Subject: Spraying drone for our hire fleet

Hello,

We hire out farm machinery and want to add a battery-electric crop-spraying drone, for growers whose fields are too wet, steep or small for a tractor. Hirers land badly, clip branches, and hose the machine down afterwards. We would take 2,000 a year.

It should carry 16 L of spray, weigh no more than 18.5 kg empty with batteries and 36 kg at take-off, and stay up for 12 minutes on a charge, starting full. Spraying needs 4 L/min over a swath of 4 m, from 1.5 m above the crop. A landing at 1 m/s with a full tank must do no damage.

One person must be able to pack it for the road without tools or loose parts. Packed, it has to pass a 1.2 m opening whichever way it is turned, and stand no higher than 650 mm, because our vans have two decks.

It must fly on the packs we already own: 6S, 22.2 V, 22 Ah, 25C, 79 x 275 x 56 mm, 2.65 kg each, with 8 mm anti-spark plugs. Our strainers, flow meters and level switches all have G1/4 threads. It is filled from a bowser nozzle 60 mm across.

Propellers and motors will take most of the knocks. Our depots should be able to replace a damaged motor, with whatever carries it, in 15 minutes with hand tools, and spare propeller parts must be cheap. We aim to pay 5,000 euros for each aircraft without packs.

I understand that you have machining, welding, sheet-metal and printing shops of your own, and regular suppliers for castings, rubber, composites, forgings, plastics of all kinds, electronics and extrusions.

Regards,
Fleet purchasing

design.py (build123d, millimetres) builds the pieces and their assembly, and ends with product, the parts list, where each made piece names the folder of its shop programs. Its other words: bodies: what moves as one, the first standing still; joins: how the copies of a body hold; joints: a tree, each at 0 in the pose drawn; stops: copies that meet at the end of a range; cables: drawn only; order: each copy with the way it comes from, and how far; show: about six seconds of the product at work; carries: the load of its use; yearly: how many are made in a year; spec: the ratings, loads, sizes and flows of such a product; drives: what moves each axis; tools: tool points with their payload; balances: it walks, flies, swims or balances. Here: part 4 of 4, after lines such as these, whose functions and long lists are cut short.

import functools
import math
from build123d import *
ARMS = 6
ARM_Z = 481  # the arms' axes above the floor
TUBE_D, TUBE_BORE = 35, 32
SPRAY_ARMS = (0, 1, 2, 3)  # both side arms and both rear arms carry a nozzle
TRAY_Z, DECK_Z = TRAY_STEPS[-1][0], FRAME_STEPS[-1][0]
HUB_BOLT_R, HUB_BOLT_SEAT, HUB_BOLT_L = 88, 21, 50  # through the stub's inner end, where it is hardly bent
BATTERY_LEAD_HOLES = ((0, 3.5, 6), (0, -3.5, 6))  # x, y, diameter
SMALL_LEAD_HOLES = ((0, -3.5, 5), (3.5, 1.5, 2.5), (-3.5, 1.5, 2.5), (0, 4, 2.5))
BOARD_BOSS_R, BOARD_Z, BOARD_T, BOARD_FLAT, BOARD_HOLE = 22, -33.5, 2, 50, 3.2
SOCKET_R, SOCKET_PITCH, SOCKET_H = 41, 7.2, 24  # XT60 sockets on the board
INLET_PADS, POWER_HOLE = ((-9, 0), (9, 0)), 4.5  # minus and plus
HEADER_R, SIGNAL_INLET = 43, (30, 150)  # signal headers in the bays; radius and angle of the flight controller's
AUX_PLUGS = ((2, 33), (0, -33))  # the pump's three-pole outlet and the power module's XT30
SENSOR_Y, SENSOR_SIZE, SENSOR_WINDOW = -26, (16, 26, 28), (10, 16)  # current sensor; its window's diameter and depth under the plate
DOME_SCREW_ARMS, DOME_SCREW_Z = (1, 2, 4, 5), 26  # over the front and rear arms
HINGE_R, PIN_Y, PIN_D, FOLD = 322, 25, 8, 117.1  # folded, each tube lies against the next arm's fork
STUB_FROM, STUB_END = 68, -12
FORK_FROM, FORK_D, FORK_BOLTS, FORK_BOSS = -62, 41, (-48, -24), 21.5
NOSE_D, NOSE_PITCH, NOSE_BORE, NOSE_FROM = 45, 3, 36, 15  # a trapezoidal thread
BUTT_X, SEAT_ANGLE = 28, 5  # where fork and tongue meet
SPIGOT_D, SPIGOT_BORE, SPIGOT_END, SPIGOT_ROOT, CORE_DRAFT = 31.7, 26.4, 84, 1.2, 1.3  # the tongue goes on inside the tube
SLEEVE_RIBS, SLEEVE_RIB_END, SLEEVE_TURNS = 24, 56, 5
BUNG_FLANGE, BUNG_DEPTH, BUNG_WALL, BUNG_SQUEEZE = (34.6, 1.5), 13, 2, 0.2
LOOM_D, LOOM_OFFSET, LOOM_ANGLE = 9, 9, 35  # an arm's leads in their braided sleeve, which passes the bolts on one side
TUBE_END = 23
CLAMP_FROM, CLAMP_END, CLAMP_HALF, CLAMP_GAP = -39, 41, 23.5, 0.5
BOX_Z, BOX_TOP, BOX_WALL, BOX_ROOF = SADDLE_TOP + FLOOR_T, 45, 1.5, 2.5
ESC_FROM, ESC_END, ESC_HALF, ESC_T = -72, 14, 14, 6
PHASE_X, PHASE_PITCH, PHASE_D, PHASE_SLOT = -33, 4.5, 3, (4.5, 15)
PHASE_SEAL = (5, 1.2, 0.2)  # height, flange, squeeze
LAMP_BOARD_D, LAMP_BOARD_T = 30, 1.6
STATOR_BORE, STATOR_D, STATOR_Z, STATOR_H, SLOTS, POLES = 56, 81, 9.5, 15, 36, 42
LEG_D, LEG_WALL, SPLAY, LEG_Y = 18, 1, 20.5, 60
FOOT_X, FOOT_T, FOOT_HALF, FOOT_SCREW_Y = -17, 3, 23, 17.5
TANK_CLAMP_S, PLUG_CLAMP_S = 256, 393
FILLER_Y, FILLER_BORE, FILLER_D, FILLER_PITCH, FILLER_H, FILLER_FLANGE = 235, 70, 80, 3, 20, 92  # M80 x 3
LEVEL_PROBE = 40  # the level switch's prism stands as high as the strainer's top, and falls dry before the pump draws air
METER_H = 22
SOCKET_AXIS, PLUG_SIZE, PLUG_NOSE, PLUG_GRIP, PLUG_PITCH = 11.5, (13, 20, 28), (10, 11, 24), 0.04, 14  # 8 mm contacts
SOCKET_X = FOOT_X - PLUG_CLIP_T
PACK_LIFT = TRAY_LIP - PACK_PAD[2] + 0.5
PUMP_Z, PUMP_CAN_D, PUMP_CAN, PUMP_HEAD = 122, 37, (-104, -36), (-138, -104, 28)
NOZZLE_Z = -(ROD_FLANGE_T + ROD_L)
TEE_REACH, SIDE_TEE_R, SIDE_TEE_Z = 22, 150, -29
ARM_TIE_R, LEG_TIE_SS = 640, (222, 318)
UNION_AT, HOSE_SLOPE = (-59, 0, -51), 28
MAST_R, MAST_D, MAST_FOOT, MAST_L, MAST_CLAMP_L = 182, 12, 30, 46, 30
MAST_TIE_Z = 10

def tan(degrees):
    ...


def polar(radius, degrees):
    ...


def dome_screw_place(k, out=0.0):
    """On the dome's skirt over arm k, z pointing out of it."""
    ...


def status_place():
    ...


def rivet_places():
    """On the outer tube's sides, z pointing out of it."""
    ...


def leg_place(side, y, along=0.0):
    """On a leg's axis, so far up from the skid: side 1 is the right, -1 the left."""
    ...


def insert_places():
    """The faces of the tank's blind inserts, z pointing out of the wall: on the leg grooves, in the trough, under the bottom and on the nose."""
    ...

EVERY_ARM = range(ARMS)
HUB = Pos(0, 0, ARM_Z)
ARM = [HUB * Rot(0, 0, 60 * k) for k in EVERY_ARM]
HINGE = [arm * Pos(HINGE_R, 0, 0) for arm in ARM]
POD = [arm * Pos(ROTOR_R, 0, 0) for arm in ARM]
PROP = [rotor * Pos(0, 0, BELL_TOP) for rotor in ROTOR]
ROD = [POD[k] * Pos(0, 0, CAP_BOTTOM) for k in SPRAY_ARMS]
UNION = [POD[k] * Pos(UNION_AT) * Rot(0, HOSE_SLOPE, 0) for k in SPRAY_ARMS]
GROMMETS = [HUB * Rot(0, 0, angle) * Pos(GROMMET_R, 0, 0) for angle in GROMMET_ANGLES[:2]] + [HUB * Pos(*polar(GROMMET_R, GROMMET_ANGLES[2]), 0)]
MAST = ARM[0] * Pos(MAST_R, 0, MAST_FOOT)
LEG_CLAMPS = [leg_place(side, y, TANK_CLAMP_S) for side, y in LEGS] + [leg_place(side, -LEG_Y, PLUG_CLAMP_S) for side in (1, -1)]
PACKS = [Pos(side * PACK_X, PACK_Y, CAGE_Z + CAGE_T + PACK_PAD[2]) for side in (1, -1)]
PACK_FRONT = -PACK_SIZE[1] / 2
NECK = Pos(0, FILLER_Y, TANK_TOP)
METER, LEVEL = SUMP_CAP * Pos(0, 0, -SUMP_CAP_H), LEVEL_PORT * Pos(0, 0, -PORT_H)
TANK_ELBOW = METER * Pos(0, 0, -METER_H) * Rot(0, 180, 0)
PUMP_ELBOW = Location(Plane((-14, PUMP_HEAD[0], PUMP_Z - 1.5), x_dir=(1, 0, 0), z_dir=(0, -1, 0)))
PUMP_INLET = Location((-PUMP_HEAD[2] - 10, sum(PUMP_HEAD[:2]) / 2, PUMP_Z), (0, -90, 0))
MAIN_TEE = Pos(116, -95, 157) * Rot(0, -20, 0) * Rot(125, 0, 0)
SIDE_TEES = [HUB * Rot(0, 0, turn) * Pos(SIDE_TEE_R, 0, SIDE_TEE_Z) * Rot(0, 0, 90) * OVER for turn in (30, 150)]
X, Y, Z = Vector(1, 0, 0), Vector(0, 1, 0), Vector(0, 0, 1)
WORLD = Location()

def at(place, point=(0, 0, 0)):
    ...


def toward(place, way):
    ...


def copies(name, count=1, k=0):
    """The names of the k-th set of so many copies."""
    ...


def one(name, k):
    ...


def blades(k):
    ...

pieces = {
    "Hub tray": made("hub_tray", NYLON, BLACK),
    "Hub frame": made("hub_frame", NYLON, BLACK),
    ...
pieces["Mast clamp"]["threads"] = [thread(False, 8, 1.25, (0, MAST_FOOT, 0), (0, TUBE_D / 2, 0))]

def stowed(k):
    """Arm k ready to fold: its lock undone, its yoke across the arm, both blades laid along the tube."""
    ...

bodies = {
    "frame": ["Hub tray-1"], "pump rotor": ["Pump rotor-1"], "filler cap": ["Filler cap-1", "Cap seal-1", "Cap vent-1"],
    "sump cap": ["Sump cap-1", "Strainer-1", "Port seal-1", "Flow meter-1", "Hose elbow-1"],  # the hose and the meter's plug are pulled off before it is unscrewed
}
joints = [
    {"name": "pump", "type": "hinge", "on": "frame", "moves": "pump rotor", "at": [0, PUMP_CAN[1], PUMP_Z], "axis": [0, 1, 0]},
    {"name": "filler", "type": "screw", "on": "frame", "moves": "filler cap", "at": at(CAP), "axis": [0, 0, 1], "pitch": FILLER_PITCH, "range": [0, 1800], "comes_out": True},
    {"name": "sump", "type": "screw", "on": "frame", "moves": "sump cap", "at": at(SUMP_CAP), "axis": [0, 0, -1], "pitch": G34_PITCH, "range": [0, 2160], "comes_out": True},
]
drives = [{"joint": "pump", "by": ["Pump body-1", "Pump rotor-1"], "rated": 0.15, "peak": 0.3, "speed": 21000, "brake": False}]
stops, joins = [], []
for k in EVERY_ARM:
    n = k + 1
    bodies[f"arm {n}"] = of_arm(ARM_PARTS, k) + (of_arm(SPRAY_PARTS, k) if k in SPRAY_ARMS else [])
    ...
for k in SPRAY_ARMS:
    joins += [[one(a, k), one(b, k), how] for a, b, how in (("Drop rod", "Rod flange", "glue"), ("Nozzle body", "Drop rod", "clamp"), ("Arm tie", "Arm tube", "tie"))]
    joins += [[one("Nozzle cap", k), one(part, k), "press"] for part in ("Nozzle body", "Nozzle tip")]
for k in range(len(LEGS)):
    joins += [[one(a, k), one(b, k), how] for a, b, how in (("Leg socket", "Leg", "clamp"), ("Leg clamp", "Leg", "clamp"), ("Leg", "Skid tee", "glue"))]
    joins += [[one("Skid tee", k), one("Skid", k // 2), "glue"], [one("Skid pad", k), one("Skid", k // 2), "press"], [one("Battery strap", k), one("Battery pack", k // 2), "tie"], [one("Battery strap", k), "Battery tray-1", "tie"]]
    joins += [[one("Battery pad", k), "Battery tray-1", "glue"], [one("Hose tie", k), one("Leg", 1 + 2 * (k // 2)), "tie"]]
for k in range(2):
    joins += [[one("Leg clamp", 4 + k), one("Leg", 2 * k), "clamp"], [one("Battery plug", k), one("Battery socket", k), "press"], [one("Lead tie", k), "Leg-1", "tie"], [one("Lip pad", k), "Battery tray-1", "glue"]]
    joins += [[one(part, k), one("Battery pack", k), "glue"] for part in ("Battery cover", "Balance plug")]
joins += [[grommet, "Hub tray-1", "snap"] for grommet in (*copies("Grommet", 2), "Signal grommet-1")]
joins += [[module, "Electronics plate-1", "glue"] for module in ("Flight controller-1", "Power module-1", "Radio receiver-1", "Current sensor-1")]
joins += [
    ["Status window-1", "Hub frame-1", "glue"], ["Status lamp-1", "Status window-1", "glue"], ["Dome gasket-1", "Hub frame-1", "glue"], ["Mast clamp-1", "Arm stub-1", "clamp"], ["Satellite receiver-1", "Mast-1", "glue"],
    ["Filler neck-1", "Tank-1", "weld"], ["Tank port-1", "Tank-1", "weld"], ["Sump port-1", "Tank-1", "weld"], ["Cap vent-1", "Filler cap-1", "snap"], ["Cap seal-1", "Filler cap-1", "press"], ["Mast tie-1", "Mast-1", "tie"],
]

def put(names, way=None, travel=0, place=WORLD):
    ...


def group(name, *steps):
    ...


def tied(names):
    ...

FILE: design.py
def arm_steps(k):
    """One arm, built aside: motor, controller housing, hinge and pod."""
    n, arm = k + 1, ARM[k]
    part = lambda name, count=1: copies(name, count, k)
    rings = list(zip(part("Bearing outer ring", 2), part("Bearing inner ring", 2)))
    screwed_on = {"put": [f"@sleeve {n}"], "path": [[reach * v for v in toward(arm, X)] for reach in (NOSE_PITCH * SLEEVE_TURNS, 495)], "lead": NOSE_PITCH, "at": at(HINGE[k])}
    mast = [put("Mast clamp-1", -X, 140, arm), put("Mast clamp screw-1", Y, 20, arm)] if k == 0 else []
    return [
        group(f"bell {n}", put(part("Motor bell")), put(part("Motor shaft"), Z, 45), put(part("Magnet ring"), -Z, 10), put(part("Preload washer"), -Z, 35)),
        group(f"floor {n}", put(part("Controller floor")), put(part("Speed controller"), Z, 10)),
        group(
            f"drive {n}", put(part("Motor base")), put(list(rings[0]), -Z, 12), put(list(rings[1]), Z, 10), put(part("Stator"), Z, 30), put(f"@bell {n}", Z, 35),
            put(part("Circlip"), -Z, 8), put(part("Controller housing"), -Z, 15), put(part("Motor screw", 4), -Z, 35), put(part("Phase seal"), -Z, 30),
            put(part("Phase plug"), -Z, 25), put(f"@floor {n}", -Z, 30), put(part("Floor screw", 2), -Z, 12),
        ),
        group(f"lamp {n}", put(part("Lamp lens")), put(part("Lamp board"), -X, 20, arm)),
        group(
            f"boom {n}", put(part("Arm tube")), put(part("Hinge tongue"), -X, 55, arm), *[put(rivet, Z, 10, arm * place) for rivet, place in zip(part("Tube rivet", 2), rivet_places())],
            put(part("Lead bung"), X, 15, arm),
        ),
        group(f"sleeve {n}", put(part("Lock sleeve")), put(part("Sleeve ring"), -X, 55, arm)),
        group(
            f"arm {n}", put(part("Arm stub")), *mast, put(part("Hinge fork"), X, 55, arm), put(part("Fork bolt", 2), Y, 55, arm), put(part("Fork nut", 2), -Y, 12, arm), put(f"@boom {n}", X, 45, arm),
            put(one("Lead bung", ARMS + k), -X, 15, arm), put(part("Pin washer"), Z, 8), *[put(disc, Z, 8) for disc in part("Disc spring", 2)], put(part("Hinge pin"), Z, 55), put(part("Nut washer"), -Z, 15), put(part("Pin nut"), -Z, 15),
            screwed_on, put(part("Pod saddle"), Z, 25), put(part("Key screw", 4)[:2], Y, 12, arm), put(part("Key screw", 4)[2:], -Y, 12, arm), put(part("Pod cap"), -Z, 25), put(part("Barrel screw", 2), -Z, 25),
            put(f"@lamp {n}", X, 20, arm), put(f"@drive {n}", Z, 15), put(part("Clamp screw", 4), -Z, 40),
        ),
    ]


def propeller_steps(k):
    part = lambda name, count=1: copies(name, count, k)
    return [
        group(
            f"propeller {k + 1}", put(part("Propeller yoke")), put(part("Glide washer", 2), Z, 12), put(blades(k), Z, 25), put(part("Friction washer", 2), Z, 5), put(part("Wave washer", 2), Z, 5),
            put(part("Propeller plate"), Z, 5), put(part("Pivot screw", 2), Z, 15),
        ),
        put(f"@propeller {k + 1}", Z, 25), put(part("Propeller screw", 4), Z, 30),
    ]


def gear_steps(k, side):
    """One skid frame, with its clamps, pushed up into two leg sockets."""
    leg = leg_place(side, 0)
    return [
        group(
            f"gear {k + 1}", put(one("Skid", k)), put(one("Skid tee", 2 * k), -Y, 240), put(one("Skid tee", 2 * k + 1), Y, 240), put(one("Skid pad", 2 * k), -Y, 70), put(one("Skid pad", 2 * k + 1), Y, 70),
            put(copies("Leg", 2, k), Z, 30, leg), put(copies("Leg clamp", 2, k), Z, 210, leg), put(copies("Pinch screw", 4, k), -Y, 15, leg), put(one("Leg clamp", 4 + k), Z, 80, leg), put(copies("Pinch screw", 2, 4 + k), -Y, 15, leg),
        ),
        put(f"@gear {k + 1}", -Z, 45, leg), put(copies("Socket pinch screw", 4, k), -Y, 15, leg),
    ]


def nozzle_steps(k):
    part = lambda name, count=1: copies(name, count, k)
    return [
        put(part("Rod flange"), -Z, 10), put(part("Rod screw", 4), -Z, 45), put(part("Drop rod"), -Z, 40), put(part("Nozzle body") + part("Nozzle cap") + part("Nozzle tip"), -Z, 20),
        put(part("Hose union"), -Z, 20), *tied(part("Arm tie")),
    ]


order = [step for k in EVERY_ARM for step in arm_steps(k)] + [
    group("board", put("Distribution board-1"), put(copies("Feed fuse", ARMS), Z, 10), put(copies("Motor plug", ARMS), Z, 10)),
    group("lid", put("Hub frame-1"), put("Status window-1", Z, 12, status_place()), put("Status lamp-1", -Z, 12, status_place())),
    group("cap", put("Filler cap-1"), put("Cap seal-1", -Z, 20), put("Cap vent-1", -Z, 25)),
    group("outlet", put("Sump cap-1"), put("Strainer-1", Z, 8), put("Port seal-1", -Z, 5), put("Flow meter-1", -Z, 12), put("Hose elbow-1", -Z, 12)),
    group("cage floor", put("Battery tray-1"), put(copies("Battery pad", 4), Z, 5), put("Lip pad-1", -Y, 5), put("Lip pad-2", Y, 5), *tied(copies("Battery strap", 4))),
    group("avionics", put("Electronics plate-1"), put("Current sensor-1", -Z, 10)),
    group(
        "tank", put(["Tank-1", *copies("Tank insert", len(insert_places()))]), put("Filler neck-1", Z, 10), put("@cap", Z, 20), put(["Sump port-1", "Tank port-1"], -Z, 8), put(["Sump seal-1", "Port seal-2"], -Z, 5),
        put("Level switch-1", -Z, LEVEL_PROBE + 5), put("@outlet", -Z, 45), put(copies("Rubber mount", 4), -Z, 15), put("Pump plate-1", -Z, 15), put(copies("Mount nut", 4), -Z, 10),
        put(["Pump body-1", "Pump rotor-1"], -Z, 15), put(copies("Pump screw", 4), -Z, 10), put("Hose elbow-2", -Y, 12),
        put("@cage floor", Z, 35), put(copies("Cage post", 8), Z, 12), put("Battery roof-1", Z, 10), put(copies("Roof screw", 8), Z, 12),
    ),
    put("Hub tray-1"), put(copies("Hub insert", 3 * ARMS), Z, 30), put([*copies("Grommet", 2), "Signal grommet-1"], -Z, 10), put(copies("Leg socket", 4), -Z, 15), put(copies("Socket screw", 12), Z, 45),
    put("@board", Z, 45), put(copies("Board screw", 4), Z, 45), put(copies("Stub seal", ARMS), Z, 25), put("@lid", Z, 35), put(copies("Cradle screw", 2 * ARMS), Z, 45),  # left slack until the arms are in
    *[step for k in EVERY_ARM for step in (put(f"@arm {k + 1}", X, 95, ARM[k]), put(one("Hub bolt", k), Z, 60))],
    put("@avionics", Z, 32), put(copies("Plate screw", 4), Z, 10),
    put(["Flight controller-1", "Power module-1", "Radio receiver-1"], Z, 10), put("Dome gasket-1", Z, 10), put("Dome-1", Z, 40),
    *[put(one(name, j), Z, 12, dome_screw_place(k)) for j, k in enumerate(DOME_SCREW_ARMS) for name in ("Dome washer", "Dome screw")], put("Mast-1", Z, 14), put("Satellite receiver-1", Z, 10),
    *gear_steps(0, 1), *gear_steps(1, -1),
    *[step for k, side in enumerate((1, -1)) for step in (put(one("Plug clip", k), -X, 25, leg_place(side, 0)), put(one("Battery socket", k), -X, 25, leg_place(side, 0)), put(copies("Battery socket screw", 2, k), X, 30, leg_place(side, 0)))],
    put("@tank", -Z, 400), *[put(copies("Tank screw", 4, k), X, 30, leg_place(side, 0)) for k, side in enumerate((1, -1))],
    *[step for k in SPRAY_ARMS for step in nozzle_steps(k)], put("Main tee-1", -Z, 20), put(copies("Side tee", 2), Y, 20), *tied(copies("Lead tie", 2) + copies("Hose tie", 4) + ["Mast tie-1"]),
    *[{"put": [one("Battery pack", k), one("Battery cover", k), one("Balance plug", k)], "path": [[0, 0, PACK_LIFT], [0, -320, 0]]} for k in range(2)], put(copies("Battery plug", 2), -Y, 20),
    *[step for k in EVERY_ARM for step in propeller_steps(k)],
]


def run(body, place, *spots):
    """Points of a cable on one body, each with the way that it runs there."""
    return [[body, at(place, point), toward(place, way)] for point, way in spots]


def cable(d, finish, *runs):
    return {"d": d, "finish": finish, "through": [spot for spots in runs for spot in spots]}


def backward(spots):
    return [[body, point, [-v for v in way]] for body, point, way in spots[::-1]]


RED, DARK, HOSE = "red rubber", "black rubber", "#e6ebe8 plastic"
BOARD_TOP = BOARD_Z + BOARD_T


def loom(k):
    """An arm's three leads in one braided sleeve, gripped by a bung at each end. It is laid into the outer tube in a long twist, whose 55 mm of slack
    give the 45 mm that folding draws out; at the hinge it rides on the lug's back, in the fork's slot, clear of the faces that meet."""
    start, radius, pitch, turns = HINGE_R + SPIGOT_END + 35, 10.5, 110, 3
    twist = [((start + pitch * n / 4, *polar(radius, 90 * n)), (pitch / math.tau, *polar(radius, 90 * (n + 1)))) for n in range(4 * turns + 1)]
    held = polar(LOOM_OFFSET, LOOM_ANGLE)
    return cable(
        LOOM_D, "black fabric",
        run("frame", ARM[k], ((STUB_FROM + BUNG_DEPTH - 4, *held), X), ((HUB_BOLT_R + 5, *held), X), ((HINGE_R + FORK_BOLTS[0] - 10, 5, 7.5), X), ((HINGE_R + FORK_BOLTS[1] + 5, 5, 7.5), X)),
        run(f"arm {k + 1}", ARM[k], ((HINGE_R + BUTT_X, 5, 0), X), ((HINGE_R + SPIGOT_END, 5, -3), X), *twist),
        run(f"arm {k + 1}", POD[k], ((-20, 3, 0), (1, -0.25, -0.4)), ((TUBE_END - BUNG_DEPTH - 3, 0, -LOOM_OFFSET), X), ((TUBE_END - BUNG_DEPTH + 3, 0, -LOOM_OFFSET), X)),
    )


def arm_cables(k):
    """The loom, and its tails: to the board at the hub's end, to the speed controller at the pod's."""
    arm, cables = f"arm {k + 1}", [loom(k)]
    (y0, z0), inner, outer = polar(LOOM_OFFSET, LOOM_ANGLE), STUB_FROM + BUNG_DEPTH - 4, TUBE_END - BUNG_DEPTH + 3
    for way, finish in ((1, RED), (-1, DARK)):
        y = 5 * way
        cables.append(cable(4, finish, run("frame", ARM[k], ((SOCKET_R, way * SOCKET_PITCH / 2, BOARD_TOP + SOCKET_H), Z), ((SOCKET_R + 15, y0 / 2 + 3 * way, z0 + 1), X), ((inner, y0 + 2 * way, z0 + 1), X))))
        cables.append(cable(4, finish, run(arm, POD[k], ((outer, 2 * way, -LOOM_OFFSET - 1), X), ((29.5, y, 8.5), Z), ((29.5, y, 19.5), Z), ((ESC_END + 1, y, 34), -X), ((ESC_END, y, 34), -X))))
    cables.append(cable(2.5, "white rubber", run("frame", ARM[k], ((*polar(HEADER_R, 30), BOARD_TOP + 9), Z), ((50, 14, -3), (1, -0.6, 0.3)), ((inner, y0, z0 - 2.5), X))))
    cables.append(cable(2.5, "white rubber", run(arm, POD[k], ((outer, 0, 2.5 - LOOM_OFFSET), X), ((26.5, 0, 9), Z), ((26.5, 0, 20), Z), ((16, 0, 30), -X), ((ESC_END, 0, 30), -X))))
    cables.append(cable(2, DARK, run(arm, POD[k], ((ESC_END, 0, 35), X), ((23.5, 0, 35), X), ((32, 0, 26.5), -Z), ((32, 0, 7.4), -Z), ((CLAMP_END - LAMP_BOARD_T, 0, 0), X))))
    plug = BOX_TOP - BOX_ROOF - PHASE_SEAL[1]
    return cables + [cable(PHASE_D, DARK, run(arm, POD[k], ((PHASE_X, PHASE_PITCH * j, plug), Z), ((PHASE_X, PHASE_PITCH * j, BOX_TOP + STATOR_Z - 2.5), Z))) for j in (-1, 0, 1)]


def spray_hoses(k):
    """From a side tee, sagging under the hinge, along the tube to the union, and on down inside the rod."""
    arm, way = f"arm {k + 1}", 1 if k % 2 == 0 else -1
    slope = (1, 0, -tan(HOSE_SLOPE))
    return [
        cable(
            6, HOSE,
            run("frame", SIDE_TEES[k // 2], ((-way * 6, 0, 0), -way * X), ((-way * TEE_REACH, 0, 0), -way * X)),
            run("frame", ARM[k], ((200, way * 12, -40), (1, -0.2 * way, -0.15))),
            run(arm, ARM[k], ((440, 0, -46), (1, 0, 0.12)), ((ARM_TIE_R, 0, -TUBE_D / 2 - 3), X)),
            run(arm, UNION[k], ((-17, 0, 0), X), ((0, 0, 0), X)),
        ),
        cable(6, HOSE, run(arm, UNION[k], ((0, 0, 0), X), ((17, 0, 0), X)), run(arm, POD[k], ((-10.6, 0, -76.8), slope), ((0, 0, -94.5), -Z)), run(arm, ROD[k], ((0, 0, NOZZLE_Z - 8), -Z))),
    ]


def up_leg(side, y, d, way=1):
    """Behind a leg, or before it, through its two ties and past the tank clamp."""
    close, wide = way * (LEG_D + d) / 2, way * ((LEG_D + d) / 2 + 2.8)
    return run("frame", leg_place(side, y), ((0, close, LEG_TIE_SS[0]), Z), ((0, wide, TANK_CLAMP_S - 14), Z), ((0, wide, TANK_CLAMP_S + 14), Z), ((0, close, LEG_TIE_SS[1]), Z))


def into_tee(place):
    return run("frame", place, ((0, 0, TEE_REACH), -Z), ((0, 0, 6), -Z))


def battery_cables(k, side):
    """A pack's two leads to its plug, and the socket's two leads up through a grommet."""
    socket, leads = LEG_CLAMPS[4 + k] * Pos(SOCKET_X - SOCKET_AXIS, 0, 0), []
    plug, pole, hole = FOOT_HALF + PLUG_SIZE[1], PLUG_PITCH / 2, BATTERY_LEAD_HOLES[0][1]
    for way, finish in ((1, RED), (-1, DARK)):
        leads.append(cable(
            6, finish,
            run("frame", PACKS[k], ((side * (20 - 4 * way), PACK_FRONT - 8, 30), -Y), ((side * (30 - 4 * way), PACK_FRONT - 31, 55 + 2 * way), (side * 0.3, 0, 1))),
            run("frame", socket, ((0, -side * (plug + 35), pole * way), side * Y), ((0, -side * plug, pole * way), side * Y)),
        ))
    rising = [
        run("frame", socket, ((0, side * FOOT_HALF, pole * way), side * Y), ((-4, side * (FOOT_HALF + 23 - hole * way), 26), (-0.25, 0, 1)))
        + run("frame", GROMMETS[k], ((0, -hole * way * side, TRAY_Z - 2), Z), ((0, -hole * way * side, TRAY_Z + 16), Z))
        for way in (1, -1)
    ]
    return leads, rising


def to_controller(n):
    """From a hole of the small leads' grommet up behind the electronics plate into the flight controller."""
    x, y, _ = SMALL_LEAD_HOLES[n]
    return run("frame", GROMMETS[2], ((x, y, TRAY_Z - 3), Z), ((x, y, TRAY_Z + 14), Z)) + run("frame", HUB, ((32 + x, 44 + x, 15 + 0.5 * x), (-1, 0.35, 0.3)), ((8 + 2 * x, 56, 30), Z), ((8 + 2 * x, 46, 40), -Y), ((8 + 2 * x, 34, 40), -Y))


def sensor_run(y):
    """From under the tank up between the right legs."""
    return run("frame", WORLD, ((90, y, 146), (1, 0, 0.65)), ((162, y, 200), (0.6, 0, 1)), ((165, y, 240), (-0.38, 0, 1)), ((136, y, 316), (-0.38, 0, 1)), ((84, y + 10, 400), (-0.6, 0.1, 1)))


(right_leads, (right_plus, right_minus)), (left_leads, (left_plus, left_minus)) = battery_cables(0, 1), battery_cables(1, -1)

# Supply rails
#   44.4 V (50.4 V full): 85 A hovering, 180 A in a hard climb, and 330 A for seconds at full throttle, where the rotors lift 2.3 times the weight:
#   two 6S 22 Ah 25C packs in series, by 180 A anti-spark plugs on the front legs, to the distribution board; the link between them passes the current sensor, which also taps its voltage
#     six speed controllers, 30 A each in a hard climb and 55 A at full throttle: an XT60 plug and two 12 AWG leads through each arm; a phase plug and three leads on to each stator
#     pump, 1.4 A, with its own driver: a three-pole outlet (minus, plus, pulse-width command) and a three-core lead up the front right leg
#     power module: an XT30 outlet; this and the pump's are fused on the board, and so is each rotor's feed, by 125 A, which is to melt only on a short
#   5 V 5 A from the power module: flight controller, and from it the radio receiver, satellite receiver, current sensor, flow meter, level switch and status lamp
#   5 V 0.3 A from each speed controller: its pod's lamp board
# Signals: the flight controller's six motor outputs and its pump output go by one eight-core flat lead to the board, and from its headers through the arms and to the pump.
#   The flight controller meters the pump by the flow meter, stops it at the level switch, counts the charge used, eases the throttle after 10 s above 180 A, and lands once either pack has stood under 21 V for 10 s.
# Stop: the transmitter disarms motors and pump, whose command the board pulls low when nothing drives it; pulling either battery plug cuts every drive.
cables = [lead for k in EVERY_ARM for lead in arm_cables(k)] + [hose for k in SPRAY_ARMS for hose in spray_hoses(k)] + right_leads + left_leads + [
    cable(6, RED, right_plus, run("frame", HUB, ((32, -20, -3), (-46, 36, 0)), ((*INLET_PADS[1], BOARD_TOP + 4), -Z), ((*INLET_PADS[1], BOARD_TOP), -Z))),
    cable(6, DARK, left_minus, run("frame", HUB, ((-34, -15, -3), (50, 30, 0)), ((*INLET_PADS[0], BOARD_TOP + 4), -Z), ((*INLET_PADS[0], BOARD_TOP), -Z))),
    cable(6, RED, left_plus, run("frame", HUB, *[((x, SENSOR_Y, DECK_Z - SENSOR_WINDOW[1]), X) for x in (-22, 22)]), backward(right_minus)),
    cable(
        5, DARK,
        run("frame", WORLD, ((PUMP_HEAD[2], -110, 110), (1, 0.2, -0.5)), ((70, -98, 81), (1, 0.2, -1)), ((108, -88, 65), (1, 0.2, 0)), ((136, -80, 90), (0.35, 0.15, 1)), ((166, -74, 168), (0.25, 0.05, 1))),
        up_leg(1, -LEG_Y, 5, -1), run("frame", WORLD, ((114, -60, 337), (-0.3, 1, 0.3)), ((108, -15, 362), (-0.4, 0.8, 0.8))),
        run("frame", GROMMETS[2], *[((*SMALL_LEAD_HOLES[0][:2], TRAY_Z + z), Z) for z in (-4, 22)]),
        run("frame", HUB, ((30, 24, 2), -X), ((*AUX_PLUGS[0], BOARD_TOP + 12), -Z)),
    ),
    cable(
        2.5, DARK,
        run("frame", MAST, ((-14, 0, MAST_L), -Z), ((-(MAST_D + 2.5) / 2, 0, MAST_TIE_Z), -Z), ((-9, 8, 2), (-0.3, 1, -0.3)), ((-15, 17, -8), (-0.3, 0.6, -1))),
        run("frame", WORLD, ((162, 23, ARM_Z - 8), (-0.2, 0, -1)), ((148, 24, 418), (-0.6, 0.2, -1)), ((122, 36, 400), -X), ((80, 36, 410), (-1, 0, 0.7))), to_controller(1),
    ),
    cable(2.5, DARK, run("sump cap", METER, ((25, 0, -METER_H / 2), X)), sensor_run(15), to_controller(2)),
    cable(2.5, DARK, run("frame", LEVEL, ((0, 0, -10), -Z), ((14, -3, -23), (1, -0.3, 0)), ((60, -36, -2), (0.7, -0.7, 0.5))), sensor_run(20), to_controller(3)),
    cable(2, "grey rubber", run("frame", HUB, ((0, -34, 40), -Y), ((0, -46, 40), -Y), ((-3, -56, 30), (-0.3, 0, -1)), ((-16, -36, 2), (-0.3, 1, -0.4)), ((*polar(*SIGNAL_INLET), BOARD_TOP + 9), -Z))),
    cable(3, RED, run("frame", HUB, ((52, -25, 38.5), -Y), ((34, -53, 39), (-1, -0.2, 0)), ((17, -54, 22), -Z), ((8, -46, -4), (-0.6, 0.7, -1)), ((*AUX_PLUGS[1], BOARD_TOP + 12), -Z))),
    cable(2, DARK, run("frame", HUB, ((SENSOR_SIZE[0] / 2, SENSOR_Y + 6, 23), X), ((30, -24, 31), (0, -0.5, 1)), ((24, -45, 42), -X), ((12, -36, 40), Y), ((12, -34, 40), Y))),
    cable(2.5, DARK, run("frame", HUB, ((52, 25, 38.5), Y), ((20, 62, 46), -X), ((-8, 44, 40), -Y), ((-8, 34, 40), -Y))),
    cable(2.5, "white rubber", run("frame", HUB, ((-52, -21, 38), -Y), ((-34, -54, 40), X), ((-15, -36, 40), Y), ((-15, -34, 40), Y))),
    cable(2, DARK, run("frame", HUB * status_place(), ((0, 0, -13), -Z)), run("frame", HUB, ((-4, -75, 12), Y), ((-7, -57, 29), Z), ((-7, -46, 40), Y), ((-7, -34, 40), Y))),
    cable(8, HOSE, run("sump cap", TANK_ELBOW, ((6, 0, 15.5), X), ((23.5, 0, 15.5), X)), run("frame", WORLD, ((-84, -5, 102), (-0.05, -1, 0.15)), ((-80, -80, 117), (0.15, -1, 0.15))), run("frame", PUMP_INLET, ((0, 0, 0), -Z), ((0, 0, -14), -Z))),
    cable(8, HOSE, run("frame", PUMP_ELBOW, ((6, 0, 15.5), X), ((23.5, 0, 15.5), X)), run("frame", WORLD, ((80, -152, 119), X)), into_tee(MAIN_TEE)),
    cable(
        8, HOSE, run("frame", MAIN_TEE, ((6, 0, 0), X), ((TEE_REACH, 0, 0), X)), run("frame", WORLD, ((163, -62, 172), Y), ((160, 35, 160), Y), ((173, 76, 190), (0.2, 0.15, 1))),
        up_leg(1, LEG_Y, 8), run("frame", WORLD, ((129, 76, 385), Z)), into_tee(SIDE_TEES[0]),
    ),
    cable(
        8, HOSE, run("frame", MAIN_TEE, ((-6, 0, 0), -X), ((-TEE_REACH, 0, 0), -X)),
        run("frame", WORLD, ((62, -62, 141), (-0.3, 1, 0)), ((20, -26, 148), -X), ((-80, -24, 148), (-1, 0.1, 0.1)), ((-165, 30, 184), (-0.6, 0.5, 0.7))),
        up_leg(-1, LEG_Y, 8), run("frame", WORLD, ((-142, 60, 378), (0, 0.5, 1))), into_tee(SIDE_TEES[1]),
    ),
]

spin = lambda turns: {f"rotor {k + 1}": stowed(k)[f"rotor {k + 1}"] + 360 * turns * (-1) ** k for k in EVERY_ARM}
every = lambda kind, value: {f"{kind} {k + 1}": value for k in EVERY_ARM}

product = {
    "name": "16 L agricultural spraying drone",
    "yearly": 2000,
    "pieces": pieces,
    "bodies": bodies,
    "joins": joins,
    "joints": joints,
    "stops": stops,
    "drives": drives,
    "balances": True,
    "tools": [{"on": "Tank-1", "at": [0, 80, 230], "payload_kg": 16}],
    "carries": [{"on": ["Tank-1"], "newtons": 160}],
    "cables": cables,
    "order": order,
    "show": [
        {"light": True, "seconds": 0.3},
        {"move": spin(6) | {"pump": 3600}, "seconds": 3, "steady": True},
        {"move": {f"blade {k + 1}{letter}": angle for k in EVERY_ARM for letter, angle in (("a", 86), ("b", -86))}, "seconds": 0.8},
        {"move": every("lock", 360 * SLEEVE_TURNS), "seconds": 0.7},
        {"move": every("fold", FOLD), "seconds": 1.7},
    ],
    "spec": {
        "grams": 18500, "volts": 44.4, "watts": 3750, "run_hours": 0.2,
        "loads": [{"on": "Propeller yoke-1", "newtons": 140, "way": [0, 0, 1], "at": at(PROP[0])}],  # one rotor's full thrust
        "mates": [["Tank port-1", "G1/4"], ["Sump cap-1", "G1/4"]],
        "flows": [
            {"of": "water", "bar": 0.05, "in": at(NECK, (0, 0, FILLER_H / 2)), "out": at(TANK_ELBOW, (20, 0, 15.5)), "bore": 5},
            {"of": "water", "bar": 3, "in": at(ROD[0], (0, 0, NOZZLE_Z - 6)), "out": at(ROD[0], (0, 0, NOZZLE_Z - 49)), "bore": 1},
        ],
    },
}
